**Background**

Survey crews and university labs often build their own heavy multirotors around a bare frame and fit their own motors, electronics and battery. They carry the aircraft to the field by car, and one person sets it up. We want to add a folding eight-rotor frame to our catalogue. It is a mid-priced product: cost matters, but so does repair after a bad landing.

**Goals**

- Wheelbase 1100 mm, for 15-inch propellers with at least 30 mm between neighbouring discs.
- Carry a 3 kg payload and a 2.7 kg battery at about 10 kg take-off mass.
- Fold and unfold by hand, without tools. With the propellers off, the folded frame stands on its own legs within 600 x 600 mm and 550 mm high.
- Free play of a locked arm no more than 2 mm at the motor.
- A damaged leg can be replaced without opening the centre of the frame.
- Motor leads run inside the frame and are not pinched when it folds.

**Constraints**

- 200 frames a year.
- Bare frame no heavier than 2.8 kg.
- Each rotor gives up to 25 N of thrust. Each drive weighs about 0.25 kg and bolts on with M3 screws on a 25 mm circle.
- One side of the landing gear must take 100 N sideways at the ground, as in a drifting landing.
- At least 240 mm free height under the payload mount.
- The power distribution board has M3 holes on a 30.5 mm square. The satellite receiver sits at least 50 mm above that board.
- Used outdoors, in damp grass and dust.

## Design

**What the rotors and the ground ask**

Eight rotors give 200 N against about 98 N of weight. Evenly spaced on a 1100 mm circle, neighbours stand 2 x 550 x sin 22.5° = 421 mm apart. A 15-inch disc is 381 mm, so 40 mm is left.

Two loads size the frame. Each motor sits about 374 mm out from its hinge, so full thrust bends the hinge with 25 N x 0.3745 m = 9.4 N m. A drifting landing puts 100 N on a skid about 0.40 m below the hub, which is 40 N m. The landing is the harder case.

**Which way the arms fold**

Folding sideways in the hub's plane would lay eight arms of about 400 mm across each other and need hinges on several levels. Folding up would make thrust the load that opens the lock. I fold the arms down, into the height that the landing gear already needs. The pivots are 431 mm above the floor and the arm reaches 409.5 mm, so a hanging arm clears the floor by 21 mm. Thrust then drives the arm against a solid stop. The locked arm rises 3.5°, which costs 0.2% of the lift, and it swings 93.5° to hang plumb.

**Hub**

A single 4 mm plate would take the arm's moment in bending. At the rear hinge screws that is 25 N x 422 mm = 10.6 N m. Counting only the lobe's 39 mm, less two screw holes, it gives about 120 MPa. Two 2 mm plates, 35 mm apart, turn the same moment into 10.55 / 0.037 = 285 N of push and pull, under 5 MPa. Local bending comes on top; I estimate 40 to 50 MPa, still to be tested. Milled 6061 hinge bases space the plates, with four M3 screws above and four below. Side walls stand in slots and are made 0.08 mm too high, so the plates pinch them still.

**A hinge that does not rattle**

A plain cross pin through the arm would need clearance. With 0.1 mm at 12.5 mm from the pivot, the motor moves 3 mm, which is over the limit. So the lock is a wedge: a spring pushes a hardened bar onto a 10° taper on the arm socket's tail.

The bar must not carry thrust. At 12.5 mm it would see 750 N, and the taper would turn 130 N of that into a push against a 5 N spring. Instead the tail presses down on a bridge between the base's cheeks, 11 mm behind the pivot. That is 9.4 / 0.011 = 850 N on about 18 mm², or 48 MPa, which 6061 carries. The bar only holds up the arm and its drive, about 90 N. The taper turns that into 16 N against the 5 N spring, so friction must hold the rest: a coefficient of about 0.06, not shown with PTFE grease. If less is measured, the taper must be flatter. Behind the taper lies a level land with about 0.25 mm of room, so a bar that is shocked backward still holds the arm.

The pivot takes about 880 N. Half of that, at 5.3 mm from cheek centre to prong centre, bends a 4.98 mm pin to about 220 MPa at its tapped hole. That rules out soft stainless steel, and I use 42CrMo4.

The spring has 0.7 mm wire, a 6.8 mm mean diameter and 12 coils, so its rate is 0.56 N/mm. It gives 5 N locked and 13 N at the full 14 mm pull. Two red knobs work each bar. When the arm is raised, the tail's rounded underside pushes the bar back by itself.

**Plates and tubes**

At 200 frames a year I want no moulds. Plates are routed, tubes sawn, and posts, pins and knobs turned. Hinge bases and arm sockets are milled: a casting die would serve only 1,600 of each a year, and the pivot bores would still need reaming. Routing asks for rounded inner corners, hence the round-ended slots.

For the stock I weigh carbon-epoxy, at 500 MPa and 50 to 60 GPa, against phenolic laminate, at roughly 100 MPa and 7 GPa. Phenolic costs much less and insulates the boards, but a drifting landing would bring its leg tubes to 85 MPa and its hub plates to an estimated 265 MPa. So all plates and tubes are carbon-epoxy. As that conducts, the distribution board stands on four nylon spacers, 12 mm high. Their screws from below reach 6 mm in, so the board's own may reach 5 mm.

The arm is a 25 mm tube with a 1 mm wall. At the socket's mouth, 25 N x 329.5 mm on 435 mm³ gives 19 MPa. The tip bends about 0.9 mm, and would bend 8 mm in phenolic. A 20 mm tube would double the bend and raise the stress 1.6 times.

**Motor mounts, legs and tray**

Each motor sits on a box of two 2.5 mm plates and two split clamps. Bolts from below draw the clamps shut, and the upper plate has its own screws, so it comes off without disturbing the motor's level. Its slots take M3 on circles of 23 to 39 mm. Two neighbouring arms have notched plates; their outer clamps stand 3 mm further in and their tubes are 3 mm shorter, to end level with the notch.

The legs are 25 mm tubes leaning 18°, on 16 mm skids with foam sleeves. Each leg socket's foot reaches under two hinge bases, and its four screws go in from below. The tray hangs on eight posts, 140 mm under the hub.

**Leads**

Battery leads rise through windows in the bottom plate. Motor leads pass a 9 x 7 mm port under the spring's wall, a trough in the bridge and the space under the pivot, then enter the tube. They lie on the inside of the fold, so folding slackens them.

**Assembly and service**

The board's spacers go on the bottom plate first. I build each arm complete with its lock and screw it to the bottom plate. Leg sockets and tray follow, then the walls and the top plate, the hatch with its deck, and last the legs with their skids. Bars, tapers and pivots get PTFE grease, and the tapped metal holes get threadlocker.

**Check against the brief**

- Wheelbase and propellers: met, 1100 mm at the motor mounts. The rotors lean inward by 3.5°, which leaves a little under 40 mm between discs, against 30 mm.
- Payload and battery: 56 N on eight posts is 7 N each, which is small. The hub plates and legs under the full 10 kg are to be tested.
- Folded size: met, 513 x 450 mm and 493 mm high, against 600 x 600 and 550 mm.
- Folding by hand: no tools, and up to 13 N of spring at the knobs. The force to free a wedged bar is to be tested.
- Free play: met by sum, if the wedge holds. 0.02 mm between arm and pin x 385.5 / 11 = 0.7 mm at the motor, and up to 0.04 x 385.5 / 11 = 1.4 mm if the clamped pin also shifts in its bore. With 0.03 mm in each it would be up to 2.1 mm, over the limit, so the bores of both arm and base are reamed and the pins gauged to 0.02 mm. A bar pushed back to the land would leave up to 0.25 mm x 374.5 / 14 = 6.7 mm, a miss that would call for the flatter taper. To be tested, also after wear.
- Leg replacement: met, from below, where two pinch screws free it.
- Leads: routed clear of the lock, and not pinched if under 3 mm thick, as the trough stays open in folding; chafing over many folds is to be tested.
- Mass: about 2.6 kg estimated, to be weighed.
- Thrust: the arm tube and hinge hold at 25 N. The hub plates, and the arms' 0.9 mm of bend in carbon-epoxy with its effect on flight control, are to be tested.
- Motor and board patterns: met, with M3 slots for 23 to 39 mm circles and holes on a 30.5 mm square.
- Free height: met, 272 mm under the tray's screw heads, against 240 mm.
- Receiver: met, if it is taped to the deck, which has no holes for it. The deck's top is 74 mm above the bottom plate and 62 mm above the board's spacers, which leaves 12 mm for the board.
- 100 N sideways: met by sum in the leg tube, not yet shown in the hub plates. The leg tube sees 95 N x 390 mm / 435 mm³ = 85 MPa, and I estimate 265 MPa in the hub plates, against 500 MPa for carbon-epoxy. Phenolic laminate, at roughly 100 MPa, would leave the tube almost no margin and fail in the plates, so I would not release a phenolic frame for flight. Carbon-epoxy costs more and weighs a little more. The hub plates are to be tested under this load.
- Damp and dust: aluminium is anodised, the lock bar nickel-plated, and the spring, screws and lock nuts are stainless. Blackened steel screws would cost slightly less but may rust. The pivot pin is alloy steel with only a brass finish and grease over it, so it may rust where the arm wears it, and needs fresh grease from time to time, or a change to hardened stainless steel before release. The anodising must also stay whole where it touches carbon-epoxy, which corrodes bare aluminium in the damp. To be tested. Dust in the lock's grease may wear the taper, so a cleaning interval is to be worked out.
- Cost: not costed; quotes are needed before release.

Some points stay open. Nothing latches a folded arm, and one that is dropped with its motor may mark its stop, so arms are lowered by hand. A catch and a softer stop are not in the model yet. After full thrust a dry bar can wedge hard; grease, or lifting the arm, frees it. The tray posts' upper screws lie under the top plate, so changing a post means opening the hub; the buyer is to be asked if that will do.

design.py (build123d, millimetres) builds the pieces and their assembly, and ends with product, the parts list, where each made piece names the folder of its shop programs. Its other words: bodies: what moves as one, the first standing still; joins: how the copies of a body hold; joints: a tree, each at 0 in the pose drawn; after: joints that move first; holds_by: the pair that keeps a setting, or hand, or load; stops: copies that meet at the end of a range; springs: their two ends; order: each copy with the way it comes from, and how far; show: about six seconds of the product at work; carries: the load of its use; yearly: how many are made in a year; spec: the ratings, loads, sizes and flows of such a product; tools: tool points with their payload. Part 1 of 2:

FILE: design.py
"""Folding octocopter frame, 1100 mm wheelbase, as sold: without motors, electronics or battery."""

from math import cos, dist, radians, sin, sqrt, tan

from build123d import *


CARBON_SHEET = "T300 3K carbon-epoxy sheet, quasi-isotropic, 500 MPa, 50 GPa"
CARBON_TUBE = "T300 3K carbon-epoxy tube, roll-wrapped 0/90, 500 MPa, 60 GPa"
ALLOY = "aluminium 6061-T6"

# Layout
ARMS = 8
PITCH = 360 / ARMS
ARM_ANGLES = [PITCH / 2 + k * PITCH for k in range(ARMS)]
WHEELBASE = 1100
DIHEDRAL = 3.5  # the locked arms rise by this angle
FOLD = 90 + DIHEDRAL  # the folded arms hang plumb
PIVOT_R = 177.5
TUBE_D, TUBE_WALL, TUBE_CHAMFER = 25, 1, 0.2  # the broken edges spare leads and fingers
SEAT_PLAY = 0.1  # stock tube is within 0.05; the clamp screws take up the rest
SEAT_D = TUBE_D + SEAT_PLAY

# Screws, ISO metric coarse. Every tapped metal hole, the knobs' too, takes medium threadlocker.
M2, M2_5, M3 = 2, 2.5, 3
THREAD_PITCH = {M2: 0.4, M2_5: 0.45, M3: 0.5}
CLEAR = {M2: 2.2, M2_5: 2.9, M3: 3.2}
THREAD_DEEP, DRILL_DEEP = 7, 9.5  # blind holes: full thread, and core hole
FLUSH_HEAD_D = 4.5  # ISO 10642 M2

# Hub
SHEET = 2
HUB_GAP = 35
HUB_FLAT = 132.5  # centre to the edges between the lobes
LOBE_TIP, LOBE_W, LOBE_R, LOBE_ROOT_R = 165, 39, 3, 16
WALL_PINCH = 0.08  # the plates spring over the walls and hold them still
WALL_AT, WALL_W, WALL_H = 129.5, 47, HUB_GAP + WALL_PINCH
TAB_SLOT_L, TAB_SLOT_W, TAB_SLOT_CHAMFER = 18, SHEET + 0.2, 0.3  # between the centres of its round ends; a lead-in on the inner face
TAB_W, TAB_CHAMFER = 18.8, 0.5  # its corners stand within 0.1 of the slot's ends
TAB_RELIEF_W, TAB_RELIEF_H, TAB_RELIEF_R = 2, 1, 0.8  # the cutter runs out into the shoulder
HATCH_POINT, HATCH_VALLEY, HATCH_TIP_R, HATCH_VALLEY_R = 128, 62, 6, 3  # the opening, to its sharp corners
HATCH_GAP, HATCH_SCREW_R = 1, 108  # flush screws in the tips hold the hatch on its posts
DECK_POINT, DECK_VALLEY, DECK_TIP_R, DECK_VALLEY_R = 80, 40, 3.5, 2
DECK_SCREW_R, DECK_RISE = 69, 35
POST_D, POST_CHAMFER = 5, 0.3
LEAD_WINDOW_AT, LEAD_WINDOW, LEAD_WINDOW_R = 48, 30, 5  # battery leads enter the hub here
TIE_X, TIE_Y = -32, 4  # a cable tie holds the motor leads down inside each hinge base
BOARD_HOLES = 30.5  # the standard square pattern of distribution boards
BOARD_SPACER_FLATS, BOARD_SPACER_L = 5.5, 12  # nylon, as the plate conducts; the board's own screws may reach 5 into them

# Battery tray
TRAY_L, TRAY_W, TRAY_R, TRAY_DROP = 242, 156, 22, 140
TRAY_WAIST_W, TRAY_WAIST_L, TRAY_FLARE, TRAY_BLEND_R = 132, 124, 16, 4
TRAY_POST_X, TRAY_POST_Y = 73.5, (81, 101)
STRAP_X, STRAP_Y, STRAP_L, STRAP_W = (13, 23, 33, 43, 60), 34.5, 55, 6
CROSS_SLOTS, CROSS_SLOT_W = ((82, 94), (92, 124), (102, 94)), 5  # place and length
TRAY_HOLES, TRAY_HOLE_PITCH, TRAY_HOLE_D = 5, 30, 3
LOCK_NUT_H = 4  # ISO 10511 M3
TRAY_POST_L = TRAY_DROP - LOCK_NUT_H

# Hinge base, about its pivot: x outward, z up
BASE_W, CHEEK = 31, 6
CHANNEL_W, CHANNEL_R = BASE_W - 2 * CHEEK, 4.5
BASE_REAR, BASE_FRONT, BASE_BOTTOM = -52, -13, -13
BASE_TOP = BASE_BOTTOM + HUB_GAP
BASE_SCREW_X, BASE_SCREW_Y = (-47.5, -17.5), 12.5
BASE_CHAMFER = 0.4
NOSE_END, NOSE_TOP, NOSE_UNDER, NOSE_R, NOSE_TOP_R, NOSE_ROOT_R = 6, 15.5, -4.5, 4.5, 1.5, 2
NOSE_STEP_X, NOSE_STEP_R, NOSE_LEAD_IN = (-5.5, -2.5), 4.5, 0.5
SCALLOP_X, SCALLOP_FLOOR, SCALLOP_R = (-43.5, -21.5), 14.5, 6
WINDOW_X, WINDOW_Z, WINDOW_R = (-39.5, -21.5), (-9, 2), 2
LEDGE_X, LEDGE_Z, LEDGE_DEEP = -14, -3.5, 0.8  # a shallow recess carries the window on, over the front post
REAR_NOTCH_X, REAR_NOTCH_Z, REAR_NOTCH_DEEP = -43.5, (-6.5, 8), 5  # between the rear screw bosses
CHEEK_HOLES, CHEEK_HOLE_D = ((0.5, 9), (-7.5, 0)), 2
SPRING_WALL_X, SPRING_WALL_TOP = -43.5, 12.5  # seats the spring
BRIDGE_X, BRIDGE_FRONT, BRIDGE_TOP = WINDOW_X[1], -10, -7  # its top takes the rotor's thrust, and its front stops the folded arm
LEAD_WAY_W, LEAD_PORT_TOP, LEAD_TROUGH = 9, -6, -10  # the motor leads run under the spring wall and in a trough of the bridge
PIVOT_D, PIVOT_PLAY, PIVOT_CORE_D, PIVOT_UNREAMED = 5, 0.02, 4.8, 0.5  # the bores are reamed and the pins gauged to within this play
PIVOT_FLOOR = 1.5  # the bore is blind in the left cheek, and the screw clamps the pin's end to this floor
PIN_HEAD_D, PIN_HEAD_H, PIN_CHAMFER = 6, 1, 0.3
PIN_L, PIN_TAPER, PIN_TAPER_L = BASE_W - PIVOT_FLOOR + 0.1, 0.25, 1  # the head stands just off the right cheek
PIN_KEY, PIN_KEY_DEEP, PIN_PILOT_D, PIN_PILOT_DEEP = 2.5, 2.5, 2.55, 4  # a hexagon socket holds it against its screw

# Lock. Bar, slots, tail and pivot are assembled with PTFE grease.
LOCK_X, LOCK_Z, LOCK_TRAVEL = -12.5, 7, 14
LOCK_SLOT_W, LOCK_PLAY = 5, 0.06
LOCK_TAPER, LOCK_TAKE_UP = 10, 1.5  # the locked bar wedges on a taper of the tail, and has so much travel left for scatter and wear
LOCK_END = LOCK_X + LOCK_TAKE_UP
SLOT_RUN_ON, SLOT_RUN_ON_DEEP = 6, 2.5  # only the slot's outer part runs on so far; its inner part stops the bar while the arm hangs
BAR_D, BAR_L = LOCK_SLOT_W - LOCK_PLAY, BASE_W + 0.4
BAR_STUD_L, BAR_RELIEF_D, BAR_RELIEF_W, BAR_CHAMFER = 5.5, 2.3, 1.1, 0.4
KNOB_D, KNOB_L, KNOB_CHAMFER = 9, 9, 0.5
KNOB_WAIST_D, KNOB_WAIST_W, KNOB_RECESS_D, KNOB_RECESS = 7, 2, 4.5, 3
GUIDE_HEAD_D, GUIDE_NOSE, GUIDE_SEAT, GUIDE_CHAMFER, GUIDE_SCREW_L = 8, 6.5, 4, 0.4, 4
GUIDE_D, GUIDE_HOLE_D = 5.3, 5.5
SPRING_D, SPRING_WIRE, SPRING_COILS, SPRING_FREE = 7.5, 0.7, 12, 36  # 5 N locked, 10 N where it frees
SPRING_L = LOCK_X - GUIDE_SEAT - SPRING_WALL_X
GUIDE_L = SPRING_L + LOCK_TAKE_UP + 3.5  # so much of its stem stays in the spring wall

# Arm socket, about its pivot: x along the arm
AXIS_UP = 2  # the tube's axis passes above the pivot
SOCKET_D, SOCKET_END, SOCKET_FLOOR, LEAD_IN = 27.5, 45, 14.5, 0.3
FLANGE_D, FLANGE_X, FLANGE_T, FLANGE_SLOPE = 30, 7, 2, 2.5
STOP_END = SOCKET_FLOOR - 1  # a flat under the solid floor lies on the bridge's front when the arm is folded
LUG_W, LUG_REACH, LUG_X, LUG_SLOPE, LUG_R = 10, 20, 27, 5, 3
LUG_SCREW_X, LUG_SCREW_DOWN, LUG_SEAT_D, LUG_SEAT_Y = (35, 41.5), 16, 5, 3.5
SLIT_W, SLIT_SAW_D, SLIT_PAST = 1, 32, 1  # the saw runs past the bore's wall by SLIT_PAST
SLIT_AXIS = SEAT_D / 2 - SLIT_PAST + SLIT_SAW_D / 2  # from the tube's axis to the saw's
SLIT_END = 24
SIGHT_X, SIGHT_L, SIGHT_W, SIGHT_DEEP, SIGHT_ANGLE = 20, 15, 2.5, 1.6, 45
SIDE_HOLE_X, SIDE_HOLE_D = 24.5, 2
TAIL_W, TAIL_GAP, TAIL_TIP, TAIL_ROOT, TAIL_ROOT_R = CHANNEL_W - 0.1, 10, -19, 4, 3.5
TAIL_LAND, TAIL_TIP_R = 4.3, 1.5  # a level land behind the taper passes under the bar, and holds the arm if a shock drives the bar back
TAPER_Z = LOCK_Z - BAR_D / 2 / cos(radians(LOCK_TAPER))  # under the locked bar's axis
TAPER_X = LOCK_X - (TAPER_Z - TAIL_LAND) / tan(radians(LOCK_TAPER))  # where the taper leaves the land
TAIL_CAM_R = 7  # the descending tail pushes the bar back at a pressure angle of 25 degrees at most
WIRE_WAY_H, WIRE_NOTCH_X = 18, -LEAD_TROUGH  # for the motor leads; folded, the notch is level with the trough
WIRE_LIP_D, WIRE_LIP_Z, WIRE_LIP_DEEP = 9.6, -3.2, 3  # a countersink breaks the edge that they bend over

# Motor box, about the motor's axis: x along the arm
MOTOR_SHEET, MOTOR_L, MOTOR_W, MOTOR_R = 2.5, 70, 47, 7
WAIST_L, WAIST_IN, WAIST_R = 28, 4.5, 25
MOTOR_HOLE_D, MOTOR_SLOT_R = 9, (11.5, 19.5)  # M3 on bolt circles of 23 to 39; a 4114 motor has 25
LENS_L, LENS_W, LENS_TIP_R, LENS_R = 34, 8.6, 1.6, 20  # to the sharp corners
NOTCHED_END, NOTCH_W, NOTCH_IN, NOTCH_R, NOTCH_EDGE_R = 33, 24, 6, 12, 8
NOTCHED_ARMS, NOTCHED_CLAMP_X = (6, 7), 26  # on these arms the outer clamp and the tube's end stand behind the notch
CLAMP_X, CLAMP_SCREW_Y, PLATE_SCREW_L = 29, 15.5, 8
CLAMP_W, CLAMP_H, CLAMP_T, CLAMP_GAP = 37, 32.5, 5, 0.5
BOX_TOP = CLAMP_H / 2 + MOTOR_SHEET
MOTOR_X = round((WHEELBASE / 2 - PIVOT_R + (AXIS_UP + BOX_TOP) * sin(radians(DIHEDRAL))) / cos(radians(DIHEDRAL)), 1)
ARM_L, SHORT_ARM_L = (MOTOR_X + x + CLAMP_T / 2 - SOCKET_FLOOR for x in (CLAMP_X, NOTCHED_CLAMP_X))

# Landing gear: z along the leg, x outward
LEG_X, LEG_LEAN, LEG_L = 112, 18, 400
MOUNT_D, MOUNT_L, MOUNT_LUG_REACH = 28, 32, 20.5
MOUNT_FLOOR, MOUNT_HOLE_D, MOUNT_BOSS, MOUNT_BOSS_W = 7, 20, 11, 30
MOUNT_PINCH_X, MOUNT_PINCH_Z, MOUNT_SLIT_END, MOUNT_LUG_TOP = 16.5, (-28.5, -22), -21, -10
MOUNT_FOOT_X, MOUNT_FOOT_W, MOUNT_FOOT_T, MOUNT_FOOT_R = (-17, 19), 92, 5, 4
TEE_D, TEE_TOP, TEE_FLOOR, TEE_RING_R, TEE_CROWN_R, TEE_TAPER_Z = 28, 36, 15.5, 10.5, 10, 16
TEE_BOLT_Z, TEE_HEAD_SEAT, TEE_HEAD_D = 11, 10.5, 6
TEE_NUT_SEAT, TEE_NUT_GROOVE = 11, 5.7  # the groove keeps an M3 nut from turning
TEE_LUG_W, TEE_LUG_REACH, TEE_LUG_H, TEE_LUG_R, TEE_PINCH_Y = 8, 21, 7, 1, 17
TEE_KEYHOLE_D, TEE_KEYHOLE_Z, TEE_SLIT_END = 5, 9.5, 21.5  # the slits widen at the skid; the one opposite the lug stops short of the mouth
TEE_SLOT_W, TEE_SLOT_L = 6, 24.5  # parts the floor between the skid's two jaws
SKID_D, SKID_L = 16, 450
SKID_PLAY = 0.03  # the seat is reamed and the skids are gauged to within this, so the jaws grip the skid before they close on the leg
SKID_SEAT_D = SKID_D + SKID_PLAY
SLEEVE_D, SLEEVE_BORE, SLEEVE_L, SLEEVE_Y, SLEEVE_R = 28, SKID_D - 1, 108, 160, 2
GROOVES, GROOVE_R, GROOVE_DEEP = 5, 2, 1.5
GROOVE_PITCH = SLEEVE_L / (GROOVES + 1)

# Heights above the floor
LEG_REACH = MOUNT_FLOOR + LEG_L + TEE_FLOOR
HUB_Z = SLEEVE_D / 2 + LEG_REACH * cos(radians(LEG_LEAN))
INSIDE_Z = HUB_Z + SHEET
TOP_Z = INSIDE_Z + HUB_GAP
DECK_Z = TOP_Z + SHEET + DECK_RISE
TRAY_Z = HUB_Z - TRAY_DROP - SHEET
PIVOT_Z = INSIDE_Z - BASE_BOTTOM

UP = (Align.CENTER, Align.CENTER, Align.MIN)


def turned(x, y, angle):
    """The point (x, y), turned about the origin."""
    a = radians(angle)
    return x * cos(a) - y * sin(a), x * sin(a) + y * cos(a)


def all_round(corners, angles=ARM_ANGLES):
    """Points or corners, repeated at every arm."""
    return [(*turned(x, y, angle), *rest) for angle in angles for x, y, *rest in corners]


def four_ways(quarter):
    """An outline that is symmetric about both axes, from its corners in the first quadrant."""
    half = quarter + [(-x, y, r) for x, y, r in reversed(quarter) if x]
    return half + [(x, -y, r) for x, y, r in reversed(half) if y]


def star(point, valley, tip_r, valley_r):
    return all_round([(point, 0, tip_r), (*turned(valley, 0, PITCH / 2), valley_r)])


def inset_star(point, valley, tip_r, valley_r, gap):
    """The star that fits into another with an even gap."""
    x, y = turned(valley, 0, PITCH / 2)
    shrink = 1 - gap * sqrt((point - x) ** 2 + y**2) / (point * y)
    return star(point * shrink, valley * shrink, tip_r - gap, valley_r + gap)


def tail_corners():
    """The socket's tail in side view: its underside lies on the bridge, and the lock bar on its taper."""
    locked = [(TAPER_X, TAIL_LAND, TAIL_ROOT_R), (TAIL_TIP, TAIL_LAND, TAIL_TIP_R), (TAIL_TIP, BRIDGE_TOP, TAIL_CAM_R)]
    tail = [(*turned(x, z, -DIHEDRAL), r) for x, z, r in locked]
    upper, lower = (z + (FLANGE_X - x) * tan(radians(rise - DIHEDRAL)) for (x, z, _), rise in ((tail[0], LOCK_TAPER), (tail[-1], 0)))
    return [(FLANGE_X, upper, TAIL_ROOT_R), *tail, (FLANGE_X, lower, TAIL_ROOT_R)]


def tee_side_corners():
    """The T fitting seen along the skid: two flanks that run from the socket onto the ring round the skid."""
    half, reach = TEE_D / 2, sqrt((TEE_D / 2) ** 2 + TEE_TAPER_Z**2 - TEE_RING_R**2)
    slope = (half * reach - TEE_TAPER_Z * TEE_RING_R) / (TEE_TAPER_Z * reach + half * TEE_RING_R)
    side = [(half - slope * (TEE_TAPER_Z + TEE_RING_R), -TEE_RING_R, TEE_CROWN_R), (half + slope * TEE_TAPER_Z, 2 * TEE_TAPER_Z, 0)]
    return [(-x, z, r) for x, z, r in reversed(side)] + side


# Outlines as corners (x, y, radius), anticlockwise
LOBE_ROOT = (HUB_FLAT - LOBE_W / 2 * sin(radians(PITCH / 2))) / cos(radians(PITCH / 2))
HUB_OUTLINE = all_round([(LOBE_ROOT, -LOBE_W / 2, LOBE_ROOT_R), (LOBE_TIP, -LOBE_W / 2, LOBE_R), (LOBE_TIP, LOBE_W / 2, LOBE_R), (LOBE_ROOT, LOBE_W / 2, LOBE_ROOT_R)])
HATCH_OPENING = star(HATCH_POINT, HATCH_VALLEY, HATCH_TIP_R, HATCH_VALLEY_R)
HATCH_OUTLINE = inset_star(HATCH_POINT, HATCH_VALLEY, HATCH_TIP_R, HATCH_VALLEY_R, HATCH_GAP)
DECK_OUTLINE = star(DECK_POINT, DECK_VALLEY, DECK_TIP_R, DECK_VALLEY_R)
WALL_OUTLINE = four_ways([
    (WALL_W / 2, WALL_H / 2, 0), (TAB_W / 2 + TAB_RELIEF_W, WALL_H / 2, 0), (TAB_W / 2 + TAB_RELIEF_W, WALL_H / 2 - TAB_RELIEF_H, TAB_RELIEF_R),
    (TAB_W / 2, WALL_H / 2 - TAB_RELIEF_H, TAB_RELIEF_R), (TAB_W / 2, HUB_GAP / 2 + SHEET - TAB_CHAMFER, 0), (TAB_W / 2 - TAB_CHAMFER, HUB_GAP / 2 + SHEET, 0),
])
TRAY_OUTLINE = four_ways([(TRAY_WAIST_W / 2, TRAY_WAIST_L / 2, TRAY_BLEND_R), (TRAY_W / 2, TRAY_WAIST_L / 2 + TRAY_FLARE, TRAY_BLEND_R), (TRAY_W / 2, TRAY_L / 2, TRAY_R)])
MOTOR_OUTLINE = four_ways([(MOTOR_L / 2, MOTOR_W / 2, MOTOR_R), (WAIST_L / 2, MOTOR_W / 2, WAIST_R), (0, MOTOR_W / 2 - WAIST_IN, WAIST_R)])
NOTCHED_OUTLINE = [(min(x, NOTCHED_END), y, r) for x, y, r in MOTOR_OUTLINE] + [
    (NOTCHED_END, -NOTCH_W / 2, NOTCH_EDGE_R), (NOTCHED_END - NOTCH_IN, 0, NOTCH_R), (NOTCHED_END, NOTCH_W / 2, NOTCH_EDGE_R),
]
LENS_OUTLINE = four_ways([(LENS_W / 2, 0, LENS_R), (0, LENS_L / 2, LENS_TIP_R)])
NOSE_BACK = [(NOSE_END, NOSE_TOP, NOSE_TOP_R), (NOSE_STEP_X[1], NOSE_TOP, NOSE_TOP_R), (NOSE_STEP_X[0], SCALLOP_FLOOR, NOSE_STEP_R), (BASE_FRONT, SCALLOP_FLOOR, SCALLOP_R)]
CHEEK_OUTLINE = [
    (BASE_REAR, BASE_BOTTOM, 0), (BASE_FRONT, BASE_BOTTOM, 0), (BASE_FRONT, NOSE_UNDER, NOSE_ROOT_R), (NOSE_END, NOSE_UNDER, NOSE_R),
    *NOSE_BACK, (BASE_FRONT, BASE_TOP, 0), (SCALLOP_X[1], BASE_TOP, 0),
    (SCALLOP_X[1], SCALLOP_FLOOR, SCALLOP_R), (SCALLOP_X[0], SCALLOP_FLOOR, SCALLOP_R), (SCALLOP_X[0], BASE_TOP, 0), (BASE_REAR, BASE_TOP, 0),
]
LEDGE_OUTLINE = [(sum(WINDOW_X) / 2, LEDGE_Z, WINDOW_R), (LEDGE_X, LEDGE_Z, WINDOW_R), (LEDGE_X, WINDOW_Z[1], WINDOW_R), (sum(WINDOW_X) / 2, WINDOW_Z[1], WINDOW_R)]
REAR_NOTCH_OUTLINE = [(BASE_REAR - 3, REAR_NOTCH_Z[0], 0), (REAR_NOTCH_X, REAR_NOTCH_Z[0], WINDOW_R), (REAR_NOTCH_X, REAR_NOTCH_Z[1], WINDOW_R), (BASE_REAR - 3, REAR_NOTCH_Z[1], 0)]

# Hole patterns
BASE_SCREWS = [(x, side * BASE_SCREW_Y) for x in BASE_SCREW_X for side in (-1, 1)]
LOBE_SCREWS = [(PIVOT_R + x, y) for x, y in BASE_SCREWS]
HUB_SCREWS = all_round(LOBE_SCREWS)
HATCH_SCREWS = all_round([(HATCH_SCREW_R, 0)])
DECK_SCREWS = all_round([(DECK_SCREW_R, 0)])
TRAY_SCREWS = [(i * TRAY_POST_X, j * y) for j in (-1, 1) for i in (-1, 1) for y in TRAY_POST_Y]
TIE_HOLES = all_round([(PIVOT_R + TIE_X, side * TIE_Y) for side in (-1, 1)])
LEG_SCREWS = [(i * x, j * y) for i in (1, -1) for j in (-1, 1) for x, y in (HUB_SCREWS[0], HATCH_SCREWS[0])]  # into hinge bases and hatch posts
MOUNT_SCREWS = [(x - LEG_X, y) for x, y in LEG_SCREWS if x > 0]
LOWER_HUB_SCREWS, LOWER_POST_SCREWS = ([spot for spot in spots if all(dist(spot, other) > 1 for other in LEG_SCREWS)] for spots in (HUB_SCREWS, HATCH_SCREWS))
BOARD_SCREWS = all_round([(BOARD_HOLES / 2, BOARD_HOLES / 2)], (0, 90, 180, 270))
PLAIN_CLAMPS, NOTCHED_CLAMPS = (-CLAMP_X, CLAMP_X), (-CLAMP_X, NOTCHED_CLAMP_X)
PLAIN_SCREWS, NOTCHED_SCREWS = ([(x, side * CLAMP_SCREW_Y) for x in clamps for side in (-1, 1)] for clamps in (PLAIN_CLAMPS, NOTCHED_CLAMPS))


def outline(corners, plane=Plane.XY):
    """A sketch of a polygon whose corners are rounded."""
    with BuildSketch(plane) as sketch:
        Polygon(*[(x, y) for x, y, _ in corners], align=None)
        for radius in sorted({r for *_, r in corners if r}):
            spots = [Vector(x, y) for x, y, r in corners if r == radius]
            fillet([v for v in sketch.vertices() if any((Vector(v) - spot).length < 1e-4 for spot in spots)], radius)
    return sketch.sketch


def tapped_hole(size):
    """A blind tapped hole that goes down from z = 0, with the core drill's point."""
    core = (size - THREAD_PITCH[size]) / 2
    with BuildPart() as hole:
        with BuildSketch(Plane.XZ):
            Polygon((0, 0), (0, -DRILL_DEEP - core / tan(radians(59))), (core, -DRILL_DEEP), (core, -THREAD_DEEP), (size / 2, -THREAD_DEEP), (size / 2, 0), align=None)
        revolve(axis=Axis.Z)
    return hole.part


def hub_blank():
    """What both hub plates share: the lobes, the hinge screws and the slots for the walls. The inner face is up."""
    with BuildPart() as plate:
        extrude(outline(HUB_OUTLINE), SHEET)
        with Locations(*HUB_SCREWS):
            Hole(CLEAR[M3] / 2)
        with BuildSketch():
            with PolarLocations(WALL_AT, ARMS):
                SlotCenterToCenter(TAB_SLOT_L, TAB_SLOT_W, rotation=90)
        extrude(amount=SHEET, mode=Mode.SUBTRACT)
        mouths = plate.faces().sort_by(Axis.Z)[-1].inner_wires()
        chamfer([edge for mouth in mouths if mouth.length > TAB_SLOT_L for edge in mouth.edges()], TAB_SLOT_CHAMFER)
    return plate.part


def make_top_plate():
    with BuildPart() as plate:
        add(hub_blank())
        extrude(outline(HATCH_OPENING), SHEET, mode=Mode.SUBTRACT)
    return plate.part


def make_bottom_plate():
    with BuildPart() as plate:
        add(hub_blank())
        with Locations(*HATCH_SCREWS, *TRAY_SCREWS, *TIE_HOLES, *BOARD_SCREWS):
            Hole(CLEAR[M3] / 2)
        with BuildSketch():
            with GridLocations(2 * LEAD_WINDOW_AT, 2 * LEAD_WINDOW_AT, 2, 2):
                RectangleRounded(LEAD_WINDOW, LEAD_WINDOW, LEAD_WINDOW_R)
        extrude(amount=SHEET, mode=Mode.SUBTRACT)
    return plate.part


def make_side_wall():
    with BuildPart() as wall:
        extrude(outline(WALL_OUTLINE), SHEET)
    return wall.part


def make_hatch():
    with BuildPart() as hatch:
        extrude(outline(HATCH_OUTLINE), SHEET)
        with Locations(*DECK_SCREWS):
            Hole(CLEAR[M3] / 2)
        with Locations(*[(x, y, SHEET) for x, y in HATCH_SCREWS]):
            CounterSinkHole(CLEAR[M2] / 2, FLUSH_HEAD_D / 2, counter_sink_angle=90)
    return hatch.part


def make_deck():
    with BuildPart() as deck:
        extrude(outline(DECK_OUTLINE), SHEET)
        with Locations(*DECK_SCREWS):
            Hole(CLEAR[M3] / 2)
    return deck.part


def make_battery_tray():
    with BuildPart() as tray:
        extrude(outline(TRAY_OUTLINE), SHEET)
        with BuildSketch():
            for x in STRAP_X:
                with GridLocations(2 * x, 2 * STRAP_Y, 2, 2):
                    SlotOverall(STRAP_L, STRAP_W, rotation=90)
            for y, length in CROSS_SLOTS:
                with Locations((0, y), (0, -y)):
                    SlotOverall(length, CROSS_SLOT_W)
            with GridLocations(0, TRAY_HOLE_PITCH, 1, TRAY_HOLES):
                Circle(TRAY_HOLE_D / 2)
        extrude(amount=SHEET, mode=Mode.SUBTRACT)
        with Locations(*TRAY_SCREWS):
            Hole(CLEAR[M3] / 2)
    return tray.part


def post(length, top, bottom):
    """A round post, tapped at both ends."""
    with BuildPart() as rod:
        Cylinder(POST_D / 2, length, align=UP)
        chamfer(rod.edges().filter_by(GeomType.CIRCLE), POST_CHAMFER)
        with Locations((0, 0, length)):
            add(tapped_hole(top), mode=Mode.SUBTRACT)
        add(tapped_hole(bottom), rotation=(180, 0, 0), mode=Mode.SUBTRACT)
    return rod.part


def make_deck_standoff():
    return post(DECK_RISE, M3, M3)


def make_hatch_post():
    return post(HUB_GAP, M2, M3)


def make_tray_post():
    return post(TRAY_POST_L, M3, M3)


def make_hinge_base():
    right, left = Plane.XZ.offset(BASE_W / 2), Plane.XZ.offset(-BASE_W / 2)
    with BuildPart() as base:
        extrude(outline(CHEEK_OUTLINE, Plane.XZ), BASE_W / 2, both=True)
        with BuildSketch(Plane.XZ):  # window and lock slot
            with Locations((sum(WINDOW_X) / 2, sum(WINDOW_Z) / 2)):
                RectangleRounded(WINDOW_X[1] - WINDOW_X[0], WINDOW_Z[1] - WINDOW_Z[0], WINDOW_R)
            with Locations((LOCK_END - (LOCK_TRAVEL + LOCK_TAKE_UP) / 2, LOCK_Z)):
                SlotCenterToCenter(LOCK_TRAVEL + LOCK_TAKE_UP, LOCK_SLOT_W)
        extrude(amount=BASE_W, both=True, mode=Mode.SUBTRACT)
        for cheek, inward in ((right, -1), (left, 1)):  # recesses in the outer faces
            with BuildSketch(cheek):
                with Locations((LOCK_X + SLOT_RUN_ON / 2, LOCK_Z)):
                    SlotCenterToCenter(SLOT_RUN_ON, LOCK_SLOT_W)
            extrude(amount=inward * SLOT_RUN_ON_DEEP, mode=Mode.SUBTRACT)
            extrude(outline(LEDGE_OUTLINE, cheek), inward * LEDGE_DEEP, mode=Mode.SUBTRACT)
        sides = base.faces().sort_by(Axis.Y)
        chamfer(sides[0].edges() + sides[-1].edges(), BASE_CHAMFER)
        for cheek, inward in ((right, -1), (left, 1)):
            extrude(outline(REAR_NOTCH_OUTLINE, cheek), inward * REAR_NOTCH_DEEP, mode=Mode.SUBTRACT)
        with BuildSketch(Plane.XZ):
            with Locations(*CHEEK_HOLES):
                Circle(CHEEK_HOLE_D / 2)
        extrude(amount=BASE_W, both=True, mode=Mode.SUBTRACT)
        with Locations(right):  # the pivot's blind bore
            CounterBoreHole(CLEAR[M3] / 2, PIVOT_CORE_D / 2, BASE_W - PIVOT_FLOOR, BASE_W)
            CounterSinkHole(PIVOT_D / 2, PIVOT_D / 2 + LEAD_IN, BASE_W - PIVOT_FLOOR - PIVOT_UNREAMED, 90)
        with Locations((BRIDGE_FRONT, 0, BASE_BOTTOM)):
            Box(BRIDGE_FRONT - BRIDGE_X, CHANNEL_W, BRIDGE_TOP - BASE_BOTTOM, align=(Align.MAX, Align.CENTER, Align.MIN))
        # The channel: over the spring wall, right through behind the bridge, and over the bridge
        for start, end, floor in ((BASE_REAR - CHEEK, NOSE_END, SPRING_WALL_TOP), (SPRING_WALL_X, BRIDGE_X, BASE_BOTTOM), (SPRING_WALL_X, NOSE_END + CHEEK, BRIDGE_TOP)):
            with BuildSketch(Plane.XY.offset(floor)):
                with Locations(((start + end) / 2, 0)):
                    RectangleRounded(end - start, CHANNEL_W, CHANNEL_R)
            extrude(amount=HUB_GAP, mode=Mode.SUBTRACT)
        with BuildSketch(Plane.XY.offset(BRIDGE_TOP)):  # lead-in for the tail
            with Locations((NOSE_END, 0)):
                RegularPolygon(CHANNEL_W / 2 + NOSE_LEAD_IN, 4)
        extrude(amount=HUB_GAP, mode=Mode.SUBTRACT)
        for x, low, high in ((SPRING_WALL_X, BASE_BOTTOM, LEAD_PORT_TOP), (BRIDGE_FRONT, LEAD_TROUGH, BRIDGE_TOP)):  # the leads' way
            with Locations((x, 0, low)):
                Box(CHANNEL_W, LEAD_WAY_W, high - low, align=(Align.MAX, Align.CENTER, Align.MIN), mode=Mode.SUBTRACT)
        with BuildSketch(Plane.YZ.offset(BASE_REAR)):
            with Locations((0, LOCK_Z)):
                Circle(GUIDE_HOLE_D / 2)
        extrude(amount=SPRING_WALL_X - BASE_REAR, mode=Mode.SUBTRACT)
        for z, flip in ((BASE_TOP, 0), (BASE_BOTTOM, 180)):
            with Locations(*[(x, y, z) for x, y in BASE_SCREWS]):
                add(tapped_hole(M3), rotation=(flip, 0, 0), mode=Mode.SUBTRACT)
    return base.part


def lugged_ring(diameter, width, reach, blend, angle, plane):
    """A sketch of a round with a lug that points along angle, blended into it."""
    with BuildSketch(plane) as sketch:
        Circle(diameter / 2)
        with PolarLocations(reach / 2, 1, angle):
            Rectangle(reach, width)
        root = [Vector(*turned(sqrt(diameter**2 - width**2) / 2, side * width / 2, angle)) for side in (-1, 1)]
        fillet([v for v in sketch.vertices() if any((Vector(v) - spot).length < 1e-4 for spot in root)], blend)
    return sketch.sketch


def pinch_holes(plane, places):
    """What is taken from a lug for its pinch screws: thread behind the plane, clearance and the head's seat before it."""
    with BuildPart() as holes:
        for diameter, start, way in ((M2_5, 0, -1), (CLEAR[M2_5], 0, 1), (LUG_SEAT_D, LUG_SEAT_Y, 1)):
            with BuildSketch(plane.offset(start)):
                with Locations(*places):
                    Circle(diameter / 2)
            extrude(amount=way * LUG_W)
    return holes.part


def make_arm_socket():
    axis = Axis((0, 0, AXIS_UP), (1, 0, 0))
    across = Plane((0, 0, AXIS_UP), x_dir=(0, 1, 0), z_dir=(1, 0, 0))
    lengthwise = Plane((0, 0, AXIS_UP), x_dir=(1, 0, 0), z_dir=(0, -1, 0))
    body, bore, neck = SOCKET_D / 2, SEAT_D / 2, FLANGE_X + FLANGE_T + FLANGE_SLOPE
    with BuildPart() as socket:
        with BuildSketch(across.offset(FLANGE_X)):
            Circle(FLANGE_D / 2)
        extrude(amount=LUG_X - FLANGE_X)
        extrude(lugged_ring(SOCKET_D, LUG_W, LUG_REACH + 1, LUG_R, -90, across.offset(LUG_X)), SOCKET_END - LUG_X)
        with BuildSketch(lengthwise):  # the turned form, with the tube's seat
            Polygon((FLANGE_X, 0), (SOCKET_FLOOR, 0), (SOCKET_FLOOR, bore), (SOCKET_END - LEAD_IN, bore), (SOCKET_END, bore + LEAD_IN), (SOCKET_END, LUG_REACH),
                    (LUG_X + LUG_SLOPE, LUG_REACH), (LUG_X, body), (neck, body), (FLANGE_X + FLANGE_T, FLANGE_D / 2), (FLANGE_X, FLANGE_D / 2), align=None)
        revolve(axis=axis, mode=Mode.INTERSECT)
        # Forked tail
        tail = tail_corners()
        upper, lower, inner = tail[0][1] + TAIL_ROOT, tail[-1][1] - TAIL_ROOT, FLANGE_X + FLANGE_T
        extrude(outline([(inner, upper, 0), (FLANGE_X, upper, 0), *tail, (FLANGE_X, lower, 0), (inner, lower, 0)], Plane.XZ), TAIL_W / 2, both=True)
        with BuildSketch(across.offset(TAIL_TIP - 1)):
            Rectangle(TAIL_GAP, FLANGE_D)
        extrude(amount=FLANGE_X - TAIL_TIP + 1, mode=Mode.SUBTRACT)
        with Locations((STOP_END, 0, BRIDGE_FRONT)):  # the fold's stop
            Box(STOP_END, FLANGE_D, FLANGE_D, align=(Align.MAX, Align.CENTER, Align.MAX), mode=Mode.SUBTRACT)
        # Wire way, with a notch and a broken edge where the leads enter
        with BuildSketch(across.offset(FLANGE_X)):
            SlotOverall(WIRE_WAY_H, TAIL_GAP, rotation=90)
        extrude(amount=SOCKET_FLOOR - FLANGE_X, mode=Mode.SUBTRACT)
        with Locations((WIRE_NOTCH_X, 0, 0)):
            Box(WIRE_NOTCH_X, TAIL_GAP, FLANGE_D, align=(Align.MAX, Align.CENTER, Align.MAX), mode=Mode.SUBTRACT)
        with Locations((WIRE_NOTCH_X, 0, WIRE_LIP_Z)):
            Cone(WIRE_LIP_D / 2, WIRE_LIP_D / 2 - WIRE_LIP_DEEP, WIRE_LIP_DEEP, align=UP, rotation=(0, 90, 0), mode=Mode.SUBTRACT)
        with Locations(Plane.XZ.offset(TAIL_W / 2)):
            CounterSinkHole(PIVOT_D / 2, PIVOT_D / 2 + LEAD_IN, TAIL_W, 90)
        with Locations((SIDE_HOLE_X, 0, AXIS_UP)):
            Cylinder(SIDE_HOLE_D / 2, FLANGE_D, rotation=(90, 0, 0), mode=Mode.SUBTRACT)
        # Clamp: slit, and two screws with their heads toward -y
        with BuildSketch(lengthwise):
            with Locations((SOCKET_END, -SLIT_AXIS)):
                SlotCenterToCenter(2 * (SOCKET_END - SLIT_END), SLIT_SAW_D)
        extrude(amount=SLIT_W / 2, both=True, mode=Mode.SUBTRACT)
        add(pinch_holes(lengthwise, [(x, -LUG_SCREW_DOWN) for x in LUG_SCREW_X]), mode=Mode.SUBTRACT)
        for side in (-1, 1):  # sight slots, which show that the tube is home
            with BuildSketch(Plane((SIGHT_X, 0, AXIS_UP), x_dir=(1, 0, 0), z_dir=(0, *turned(0, 1, side * SIGHT_ANGLE))).offset(body - SIGHT_DEEP)):
                SlotOverall(SIGHT_L, SIGHT_W)
            extrude(amount=FLANGE_D, mode=Mode.SUBTRACT)
    return socket.part


def make_pivot_pin():
    shank, head = (PIVOT_D - PIVOT_PLAY) / 2, PIN_HEAD_D / 2
    with BuildPart() as pin:
        with BuildSketch(Plane.XZ):
            Polygon((0, -PIN_HEAD_H), (head, -PIN_HEAD_H), (head, 0), (shank, 0), (shank, PIN_L - PIN_TAPER_L), (shank - PIN_TAPER, PIN_L), (0, PIN_L), align=None)
        revolve(axis=Axis.Z)
        chamfer(pin.edges().filter_by(GeomType.CIRCLE).sort_by(Axis.Z)[0], PIN_CHAMFER)
        with Locations((0, 0, PIN_L)):
            add(tapped_hole(M3), mode=Mode.SUBTRACT)
        with BuildSketch(Plane.XY.offset(-PIN_HEAD_H)):
            RegularPolygon(PIN_KEY / 2, 6, major_radius=False)
        extrude(amount=PIN_KEY_DEEP, mode=Mode.SUBTRACT)
        with Locations((0, 0, -PIN_HEAD_H)):
            Cylinder(PIN_PILOT_D / 2, PIN_PILOT_DEEP, align=UP, mode=Mode.SUBTRACT)
    return pin.part


def make_lock_bar():
    shoulder, end = BAR_L / 2, BAR_L / 2 + BAR_STUD_L
    half = [(BAR_D / 2, shoulder), (BAR_RELIEF_D / 2, shoulder), (BAR_RELIEF_D / 2, shoulder + BAR_RELIEF_W), (M3 / 2, shoulder + BAR_RELIEF_W), (M3 / 2, end - BAR_CHAMFER), (M3 / 2 - BAR_CHAMFER, end), (0, end)]
    with BuildPart() as bar:
        with BuildSketch(Plane.XZ):
            Polygon(*[(r, -z) for r, z in reversed(half)], *half, align=None)
        revolve(axis=Axis.Z)
    return bar.part


def make_lock_knob():
    with BuildPart() as knob:
        Cylinder(KNOB_D / 2, KNOB_L, align=UP)
        chamfer(knob.edges().filter_by(GeomType.CIRCLE), KNOB_CHAMFER)
        with BuildSketch(Plane.XY.offset(KNOB_L / 2)):
            Circle(KNOB_D)
            Circle(KNOB_WAIST_D / 2, mode=Mode.SUBTRACT)
        extrude(amount=KNOB_WAIST_W / 2, both=True, mode=Mode.SUBTRACT)
        with Locations((0, 0, KNOB_L)):
            CounterBoreHole(M3 / 2, KNOB_RECESS_D / 2, KNOB_RECESS)
    return knob.part


def make_spring_guide():
    with BuildPart() as guide:
        with Locations((0, 0, -GUIDE_NOSE)):
            Cylinder(GUIDE_HEAD_D / 2, GUIDE_NOSE + GUIDE_SEAT, align=UP)
        with Locations((0, 0, GUIDE_SEAT)):
            Cylinder(GUIDE_D / 2, GUIDE_L, align=UP)
        ends = guide.edges().filter_by(GeomType.CIRCLE).sort_by(Axis.Z)
        chamfer([ends[0], ends[-1]], GUIDE_CHAMFER)
        Cylinder(LOCK_SLOT_W / 2, 2 * GUIDE_HEAD_D, rotation=(90, 0, 0), mode=Mode.SUBTRACT)
        Cylinder(M3 / 2, GUIDE_NOSE, align=UP, rotation=(180, 0, 0), mode=Mode.SUBTRACT)  # a set screw holds it on the bar
    return guide.part


def tube(diameter, wall, length, edge=0):
    with BuildPart() as pipe:
        with BuildSketch():
            Circle(diameter / 2)
            Circle(diameter / 2 - wall, mode=Mode.SUBTRACT)
        extrude(amount=length)
        if edge:
            chamfer(pipe.edges().filter_by(GeomType.CIRCLE), edge)
    return pipe.part


def make_lock_spring():
    return tube(SPRING_D, SPRING_WIRE, SPRING_L)


def make_arm_tube():
    return tube(TUBE_D, TUBE_WALL, ARM_L, TUBE_CHAMFER)


def make_short_arm_tube():
    return tube(TUBE_D, TUBE_WALL, SHORT_ARM_L, TUBE_CHAMFER)


def make_skid_tube():
    return tube(SKID_D, TUBE_WALL, SKID_L, TUBE_CHAMFER)


def make_leg_tube():
    return tube(TUBE_D, TUBE_WALL, LEG_L, TUBE_CHAMFER)


def motor_plate(corners, lenses, screws):
    with BuildPart() as plate:
        extrude(outline(corners), MOTOR_SHEET)
        with BuildSketch():
            Circle(MOTOR_HOLE_D / 2)
            with PolarLocations(sum(MOTOR_SLOT_R) / 2, 4, 45):
                SlotCenterToCenter(MOTOR_SLOT_R[1] - MOTOR_SLOT_R[0], CLEAR[M3])
        extrude(amount=MOTOR_SHEET, mode=Mode.SUBTRACT)
        for x in lenses:
            extrude(outline(LENS_OUTLINE, Plane((x, 0, 0))), MOTOR_SHEET, mode=Mode.SUBTRACT)
        with Locations(*screws):
            Hole(CLEAR[M3] / 2)
    return plate.part


def make_motor_plate():
    return motor_plate(MOTOR_OUTLINE, PLAIN_CLAMPS, PLAIN_SCREWS)


def make_notched_motor_plate():
    return motor_plate(NOTCHED_OUTLINE, NOTCHED_CLAMPS[:1], NOTCHED_SCREWS)


def half_clamp(hole):
    with BuildPart() as clamp:
        with BuildSketch(Plane.YZ):
            with Locations((0, CLAMP_GAP / 2)):
                Rectangle(CLAMP_W, (CLAMP_H - CLAMP_GAP) / 2, align=(Align.CENTER, Align.MIN))
            Circle(TUBE_D / 2, mode=Mode.SUBTRACT)
        extrude(amount=CLAMP_T / 2, both=True)
        with Locations((0, -CLAMP_SCREW_Y), (0, CLAMP_SCREW_Y)):
            Hole(hole / 2)
    return clamp.part


def make_clamp_half():
    return half_clamp(CLEAR[M3])


def make_tapped_clamp_half():
    """The upper half. Bolts from below draw the clamp shut, so the motor's plate comes off by its own screws and the box stays level."""
    return half_clamp(M3)  # tapped through


def make_leg_socket():
    """A leaning slit clamp on a wide foot. The origin is where the leg's axis meets the hub."""
    leg = Plane.XY.rotated((0, -LEG_LEAN, 0))
    lengthwise = Plane((0, 0, 0), x_dir=leg.x_dir, z_dir=(0, -1, 0))
    inner, outer = MOUNT_FOOT_X
    with BuildPart() as mount:
        with Locations((inner, 0, 0)):  # wedge boss, square to the leg
            Box(outer - inner, MOUNT_BOSS_W, MOUNT_L, align=(Align.MIN, Align.CENTER, Align.MAX))
        split(bisect_by=leg.offset(-MOUNT_BOSS), keep=Keep.TOP)
        with BuildSketch():
            with Locations(((inner + outer) / 2, 0)):
                RectangleRounded(outer - inner, MOUNT_FOOT_W, MOUNT_FOOT_R)
        extrude(amount=-MOUNT_FOOT_T)
        extrude(lugged_ring(MOUNT_D, LUG_W, MOUNT_LUG_REACH, LUG_R, 0, leg.offset(-MOUNT_L)), MOUNT_L - MOUNT_BOSS)
        with Locations((outer, 0, MOUNT_LUG_TOP)):
            Box(MOUNT_D, MOUNT_D, -MOUNT_LUG_TOP, align=(Align.MIN, Align.CENTER, Align.MIN), mode=Mode.SUBTRACT)
        with Locations(leg.offset(-MOUNT_L).reverse()):
            Hole(MOUNT_HOLE_D / 2, 2 * MOUNT_L)
            CounterSinkHole(SEAT_D / 2, SEAT_D / 2 + LEAD_IN, MOUNT_L - MOUNT_FLOOR, 90)
        with Locations(*MOUNT_SCREWS):
            Hole(CLEAR[M3] / 2)
        with BuildSketch(lengthwise):
            with Locations((SLIT_AXIS, -MOUNT_L)):
                SlotCenterToCenter(2 * (MOUNT_L + MOUNT_SLIT_END), SLIT_SAW_D, rotation=90)
        extrude(amount=SLIT_W / 2, both=True, mode=Mode.SUBTRACT)
        add(pinch_holes(lengthwise, [(MOUNT_PINCH_X, z) for z in MOUNT_PINCH_Z]), mode=Mode.SUBTRACT)
    return mount.part


def make_t_fitting():
    with BuildPart() as tee:
        with Locations((0, 0, -TEE_RING_R)):
            Cylinder(TEE_D / 2, TEE_RING_R + TEE_TOP - TEE_LUG_H, align=UP, rotation=(0, 0, 90))
        extrude(outline(tee_side_corners(), Plane.XZ), TEE_D, both=True, mode=Mode.INTERSECT)
        extrude(lugged_ring(TEE_D, TEE_LUG_W, TEE_LUG_REACH, LUG_R, 90, Plane.XY.offset(TEE_TOP - TEE_LUG_H)), TEE_LUG_H)
        fillet(tee.edges().filter_by(Axis.Z).group_by(Axis.Y)[-1], TEE_LUG_R)
        with Locations((0, 0, TEE_TOP)):
            CounterSinkHole(SEAT_D / 2, SEAT_D / 2 + LEAD_IN, TEE_TOP - TEE_FLOOR, 90)
        Cylinder(SKID_SEAT_D / 2, 2 * TEE_D, rotation=(90, 0, 0), mode=Mode.SUBTRACT)
        with Locations((0, 0, TEE_KEYHOLE_Z)):
            Cylinder(TEE_KEYHOLE_D / 2, 2 * TEE_D, rotation=(90, 0, 0), mode=Mode.SUBTRACT)
        with BuildSketch():
            SlotOverall(TEE_SLOT_L, TEE_SLOT_W, rotation=90)
        extrude(amount=TEE_FLOOR, mode=Mode.SUBTRACT)
        with BuildSketch(Plane.YZ):
            for y, end in ((SLIT_AXIS, TEE_TOP), (-SLIT_AXIS, TEE_SLIT_END)):
                with Locations((y, (TEE_KEYHOLE_Z + end) / 2)):
                    SlotCenterToCenter(end - TEE_KEYHOLE_Z, SLIT_SAW_D, rotation=90)
        extrude(amount=SLIT_W / 2, both=True, mode=Mode.SUBTRACT)
        with Locations((-TEE_NUT_SEAT, 0, TEE_BOLT_Z)):
            Box(TEE_D, TEE_D, TEE_NUT_GROOVE, align=(Align.MAX, Align.CENTER, Align.CENTER), mode=Mode.SUBTRACT)
        with Locations(Plane((TEE_D / 2, 0, TEE_BOLT_Z), z_dir=(1, 0, 0))):
            CounterBoreHole(CLEAR[M3] / 2, TEE_HEAD_D / 2, TEE_D / 2 - TEE_HEAD_SEAT, TEE_D)
        add(pinch_holes(Plane.YZ, [(TEE_PINCH_Y, TEE_TOP - TEE_LUG_H / 2)]), mode=Mode.SUBTRACT)
    return tee.part


def make_foam_sleeve():
    with BuildPart() as sleeve:
        with BuildSketch(Plane.XZ) as section:
            with Locations((SLEEVE_BORE / 2, 0)):
                Rectangle((SLEEVE_D - SLEEVE_BORE) / 2, SLEEVE_L, align=(Align.MIN, Align.CENTER))
            fillet(section.vertices().group_by(Axis.X)[-1], SLEEVE_R)
            with Locations((SLEEVE_D / 2 - GROOVE_DEEP + GROOVE_R, 0)):
                with GridLocations(0, GROOVE_PITCH, 1, GROOVES):
                    Circle(GROOVE_R, mode=Mode.SUBTRACT)
        revolve(axis=Axis.Z)
    return sleeve.part

# Standard parts: head diameter, head height, key
CAP_HEADS = {M2_5: (4.5, 2.5, 2), M3: (5.5, 3, 2.5)}  # ISO 4762
BUTTON_HEAD = (5.7, 1.65, 2)  # ISO 7380 M3
LOW_HEAD = (5.5, 2, 2)  # DIN 7984 M3
NUT_FLATS, NUT_H = 5.5, 2.4  # ISO 10511 M3, its hexagon


def screw(size, length, head, key, key_deep):
    """A socket screw from the half section of its head, which begins at the shank and ends on top."""
    top = head[-1][1]
    with BuildPart() as part:
        with BuildSketch(Plane.XZ):
            Polygon((0, -length), (size / 2, -length), *head, (0, top), align=None)
        revolve(axis=Axis.Z)
        with BuildSketch(Plane.XY.offset(top)):
            RegularPolygon(key / 2, 6, major_radius=False)
        extrude(amount=-key_deep, mode=Mode.SUBTRACT)
    return part.part


def make_cap_screw(size, length):
    d, h, key = CAP_HEADS[size]
    return screw(size, length, [(size / 2, 0), (d / 2, 0), (d / 2, 0.9 * h), (d / 2 - 0.1 * h, h)], key, 0.55 * h)


def make_button_screw(length):
    d, h, key = BUTTON_HEAD
    return screw(M3, length, [(M3 / 2, 0), (d / 2, 0), (d / 2, 0.2 * h), (0.39 * d, 0.65 * h), (0.23 * d, h)], key, 0.65 * h)


def make_low_head_screw(length):
    d, h, key = LOW_HEAD
    return screw(M3, length, [(M3 / 2, 0), (d / 2, 0), (d / 2, 0.7 * h), (d / 2 - 0.3 * h, h)], key, 0.7 * h)


def make_set_screw(length):
    return screw(M3, length, [(M3 / 2, 0)], 1.5, 2)


def make_flush_screw(length):
    return screw(M2, length, [(M2 / 2, (M2 - FLUSH_HEAD_D) / 2), (FLUSH_HEAD_D / 2, 0)], 1.3, 0.8)


def make_lock_nut():
    """An M3 nut whose collar holds a nylon ring."""
    with BuildPart() as nut:
        with BuildSketch():
            RegularPolygon(NUT_FLATS / 2, 6, major_radius=False)
        extrude(amount=NUT_H)
        Cylinder(NUT_FLATS / 2 - 0.15, LOCK_NUT_H, align=UP)
        Hole(M3 / 2)
    return nut.part


def make_board_spacer():
    """A nylon hexagon, tapped through, that keeps the distribution board off the hub."""
    with BuildPart() as spacer:
        with BuildSketch():
            RegularPolygon(BOARD_SPACER_FLATS / 2, 6, major_radius=False)
        extrude(amount=BOARD_SPACER_L)
        Hole(M3 / 2)
    return spacer.part


# Frames of the hinges, arms, motor boxes and legs
HINGES = [Rot(0, 0, angle) * Pos(PIVOT_R, 0, PIVOT_Z) for angle in ARM_ANGLES]
SOCKETS = [hinge * Rot(0, -DIHEDRAL, 0) for hinge in HINGES]
BOXES = [socket * Pos(MOTOR_X, 0, AXIS_UP) for socket in SOCKETS]
LOCKS = [hinge * Pos(LOCK_X, 0, LOCK_Z) for hinge in HINGES]
MOUNTS = [Rot(0, 0, angle) * Pos(LEG_X, 0, HUB_Z) for angle in (0, 180)]
LEGS = [mount * Rot(0, -LEG_LEAN, 0) for mount in MOUNTS]
TEES = [leg * Pos(0, 0, -LEG_REACH) for leg in LEGS]
PLAIN_ARMS = [k for k in range(ARMS) if k not in NOTCHED_ARMS]
CLAMPS = [box * Pos(x, 0, 0) for k, box in enumerate(BOXES) for x in (NOTCHED_CLAMPS if k in NOTCHED_ARMS else PLAIN_CLAMPS)]
DOWN, TO_X, TO_MINUS_X, TO_Y, TO_MINUS_Y = Rot(180, 0, 0), Rot(0, 90, 0), Rot(0, -90, 0), Rot(-90, 0, 0), Rot(90, 0, 0)


def names(piece, count, group=0, first=1):
    """The copies of a piece in one of several groups of count."""
    return [f"{piece}-{first + group * count + i}" for i in range(count)]


def point(frame, x=0, y=0, z=0):
    return list((frame * Pos(x, y, z)).position)


def way(frame, x, y, z):
    return list((frame * Pos(x, y, z)).position - frame.position)


def put(copies, direction, travel):
    return {"put": [copies] if isinstance(copies, str) else copies, "from": direction, "travel": travel}


def motor_plates(k):
    """The upper and the lower plate of an arm."""
    return names("Notched motor plate", 2, NOTCHED_ARMS.index(k)) if k in NOTCHED_ARMS else names("Motor plate", 2, PLAIN_ARMS.index(k))


def tube_of(k):
    return f"Short arm tube-{NOTCHED_ARMS.index(k) + 1}" if k in NOTCHED_ARMS else f"Arm tube-{PLAIN_ARMS.index(k) + 1}"


def clamp_halves(k):
    """The two lower halves of an arm, then the two upper ones."""
    return names("Clamp half", 2, k) + names("Tapped clamp half", 2, k)


def arm_steps(k):
    n, hinge, socket = k + 1, HINGES[k], SOCKETS[k]
    left, right, out, up, down = way(hinge, 0, 1, 0), way(hinge, 0, -1, 0), way(hinge, 1, 0, 0), way(socket, 0, 0, 1), way(socket, 0, 0, -1)
    knobs, clamps, plates = names("Lock knob", 2, k), clamp_halves(k), motor_plates(k)
    return [
        {"put": [f"Hinge base-{n}"]}, put(f"Lock spring-{n}", ABOVE, 25), put(f"Spring guide-{n}", out, 60), put(f"Lock bar-{n}", left, 45),
        put(knobs[0], right, 10), put(knobs[1], left, 10), put(f"Set screw-{n}", out, 20), put(f"Arm socket-{n}", out, 30),
        put(f"Pivot pin-{n}", right, 35), put(f"Pivot screw-{n}", left, 10),
        put(tube_of(k), way(socket, 1, 0, 0), 40), put(names("Pinch screw", 2, k), right, 15),
        put(clamps[2:], up, 20), put(clamps[:2], down, 20), put(plates[1], down, 10), put(names("Clamp bolt", 4, k), down, 30),
        put(plates[0], up, 10), put(names("Plate screw", 4, k), up, 12),
    ]


def leg_steps(k):
    n, tee = k + 1, TEES[k]
    front, back, out = way(tee, 0, -1, 0), way(tee, 0, 1, 0), way(tee, 1, 0, 0)
    sleeves = names("Foam sleeve", 2, k)
    return [
        {"group": f"leg {n}", "steps": [
            {"put": [f"T fitting-{n}"]}, put(f"Skid tube-{n}", front, 245), put(f"Leg tube-{n}", way(tee, 0, 0, 1), 25), put(f"Lock nut-{len(TRAY_SCREWS) + n}", way(tee, -1, 0, 0), 10),
            put(f"Skid bolt-{n}", out, 35), put(f"Foot screw-{n}", out, 25), put(sleeves[0], front, 125), put(sleeves[1], back, 125)]},
        put(f"@leg {n}", way(tee, 0, 0, -1), 30), put(names("Pinch screw", 2, ARMS + k), front, 15),
    ]


def lower_screws(k):
    """The screws from below that an arm has to itself; the leg sockets' screws take the other holes."""
    own = all_round(LOBE_SCREWS, ARM_ANGLES[k:k + 1])
    return [f"Hub screw-{len(HUB_SCREWS) + i + 1}" for i, spot in enumerate(LOWER_HUB_SCREWS) if spot in own]


def made(folder, material, finish, **more):
    return {"folder": folder, "material": material, "finish": finish, **more}


ABOVE, BELOW = [0, 0, 1], [0, 0, -1]
CARBON, BLACK = "#38383b plastic", "black anodised"
NUMBERS = range(1, ARMS + 1)
THRUST = 25  # N, of a 4114 motor with a 15 inch propeller
BATTERY_KG, PAYLOAD_KG = 2.7, 3  # at a take-off mass of 10 kg
DRIFT = 100  # N, sideways on one skid in a drifting landing
LEG_POSTS = [f"Hatch post-{k + 1}" for k, spot in enumerate(HATCH_SCREWS) if spot not in LOWER_POST_SCREWS]

if __name__ == "__main__":
    side_wall, deck_standoff, hatch_post, tray_post = make_side_wall(), make_deck_standoff(), make_hatch_post(), make_tray_post()
    hinge_base, arm_socket, pivot_pin = make_hinge_base(), make_arm_socket(), make_pivot_pin()
    lock_bar, lock_knob, spring_guide, lock_spring = make_lock_bar(), make_lock_knob(), make_spring_guide(), make_lock_spring()
    arm_tube, short_arm_tube, plain_plate, notched_plate = make_arm_tube(), make_short_arm_tube(), make_motor_plate(), make_notched_motor_plate()
    clamp_half, tapped_clamp_half = make_clamp_half(), make_tapped_clamp_half()
    leg_socket, leg_tube, t_fitting, skid_tube, foam_sleeve = make_leg_socket(), make_leg_tube(), make_t_fitting(), make_skid_tube(), make_foam_sleeve()
    cap_m3x8, cap_m3x12, cap_m3x25, cap_m3x30 = (make_cap_screw(M3, length) for length in (8, 12, 25, 30))
    cap_m2_5x8, cap_m2_5x10 = (make_cap_screw(M2_5, length) for length in (8, 10))
    button_m3x6, button_m3x8, button_m3x12 = (make_button_screw(length) for length in (6, 8, 12))
    plate_screw, set_screw, flush_m2x6, lock_nut = make_low_head_screw(PLATE_SCREW_L), make_set_screw(GUIDE_SCREW_L), make_flush_screw(6), make_lock_nut()
    board_spacer = make_board_spacer()
    assembly = Compound(children=[
        Pos(0, 0, HUB_Z) * make_bottom_plate(),  # Bottom plate-1
        Pos(0, 0, TOP_Z + SHEET) * DOWN * make_top_plate(),  # Top plate-1
        *[Rot(0, 0, k * PITCH) * Pos(0, SHEET / 2 - WALL_AT, INSIDE_Z + HUB_GAP / 2) * TO_MINUS_Y * side_wall for k in range(ARMS)],  # Side wall
        *[Pos(x, y, TOP_Z + SHEET) * cap_m3x8 for x, y in HUB_SCREWS],  # Hub screw
        *[Pos(x, y, HUB_Z) * DOWN * cap_m3x8 for x, y in LOWER_HUB_SCREWS],  # Hub screw
        *[Pos(x, y, INSIDE_Z) * hatch_post for x, y in HATCH_SCREWS],  # Hatch post
        Pos(0, 0, TOP_Z) * make_hatch(),  # Hatch-1
        *[Pos(x, y, TOP_Z + SHEET) * flush_m2x6 for x, y in HATCH_SCREWS],  # Hatch screw
        *[Pos(x, y, TOP_Z + SHEET) * deck_standoff for x, y in DECK_SCREWS],  # Deck standoff
        *[Pos(x, y, TOP_Z) * DOWN * button_m3x8 for x, y in DECK_SCREWS],  # Post screw
        Pos(0, 0, DECK_Z) * make_deck(),  # Deck-1
        *[Pos(x, y, DECK_Z + SHEET) * button_m3x8 for x, y in DECK_SCREWS],  # Post screw
        Pos(0, 0, TRAY_Z) * make_battery_tray(),  # Battery tray-1
        *[Pos(x, y, TRAY_Z) * DOWN * button_m3x12 for x, y in TRAY_SCREWS],  # Tray screw
        *[Pos(x, y, TRAY_Z + SHEET) * lock_nut for x, y in TRAY_SCREWS],  # Lock nut
        *[Pos(x, y, HUB_Z - TRAY_POST_L) * tray_post for x, y in TRAY_SCREWS],  # Tray post
        *[Pos(x, y, INSIDE_Z) * button_m3x8 for x, y in TRAY_SCREWS],  # Post screw
        *[Pos(x, y, HUB_Z) * DOWN * button_m3x8 for x, y in LOWER_POST_SCREWS],  # Post screw
        *[Pos(x, y, INSIDE_Z) * board_spacer for x, y in BOARD_SCREWS],  # Board spacer
        *[Pos(x, y, HUB_Z) * DOWN * button_m3x8 for x, y in BOARD_SCREWS],  # Post screw
        *[hinge * hinge_base for hinge in HINGES],  # Hinge base
        *[hinge * Pos(0, BASE_W / 2 - PIVOT_FLOOR - PIN_L, 0) * TO_Y * pivot_pin for hinge in HINGES],  # Pivot pin
        *[hinge * Pos(0, BASE_W / 2, 0) * TO_Y * button_m3x6 for hinge in HINGES],  # Pivot screw
        *[lock * TO_Y * lock_bar for lock in LOCKS],  # Lock bar
        *[lock * side * Pos(0, 0, BAR_L / 2) * lock_knob for lock in LOCKS for side in (TO_MINUS_Y, TO_Y)],  # Lock knob
        *[lock * TO_MINUS_X * spring_guide for lock in LOCKS],  # Spring guide
        *[lock * TO_X * Pos(0, 0, BAR_D / 2 + GUIDE_SCREW_L) * set_screw for lock in LOCKS],  # Set screw
        *[lock * TO_MINUS_X * Pos(0, 0, GUIDE_SEAT) * lock_spring for lock in LOCKS],  # Lock spring
        *[socket * arm_socket for socket in SOCKETS],  # Arm socket
        *[socket * Pos(x, -LUG_SEAT_Y, AXIS_UP - LUG_SCREW_DOWN) * TO_MINUS_Y * cap_m2_5x8 for socket in SOCKETS for x in LUG_SCREW_X],  # Pinch screw
        *[SOCKETS[k] * Pos(SOCKET_FLOOR, 0, AXIS_UP) * TO_X * arm_tube for k in PLAIN_ARMS],  # Arm tube
        *[SOCKETS[k] * Pos(SOCKET_FLOOR, 0, AXIS_UP) * TO_X * short_arm_tube for k in NOTCHED_ARMS],  # Short arm tube
        *[clamp * DOWN * clamp_half for clamp in CLAMPS],  # Clamp half
        *[clamp * tapped_clamp_half for clamp in CLAMPS],  # Tapped clamp half
        *[BOXES[k] * side * Pos(0, 0, CLAMP_H / 2) * plain_plate for k in PLAIN_ARMS for side in (Rot(), DOWN)],  # Motor plate
        *[BOXES[k] * side * Pos(0, 0, CLAMP_H / 2) * notched_plate for k in NOTCHED_ARMS for side in (Rot(), DOWN)],  # Notched motor plate
        *[clamp * DOWN * Pos(0, side * CLAMP_SCREW_Y, BOX_TOP) * cap_m3x25 for clamp in CLAMPS for side in (-1, 1)],  # Clamp bolt
        *[clamp * Pos(0, side * CLAMP_SCREW_Y, BOX_TOP) * plate_screw for clamp in CLAMPS for side in (-1, 1)],  # Plate screw
        *[mount * leg_socket for mount in MOUNTS],  # Leg socket
        *[Pos(x, y, HUB_Z - MOUNT_FOOT_T) * DOWN * cap_m3x12 for x, y in LEG_SCREWS],  # Leg bolt
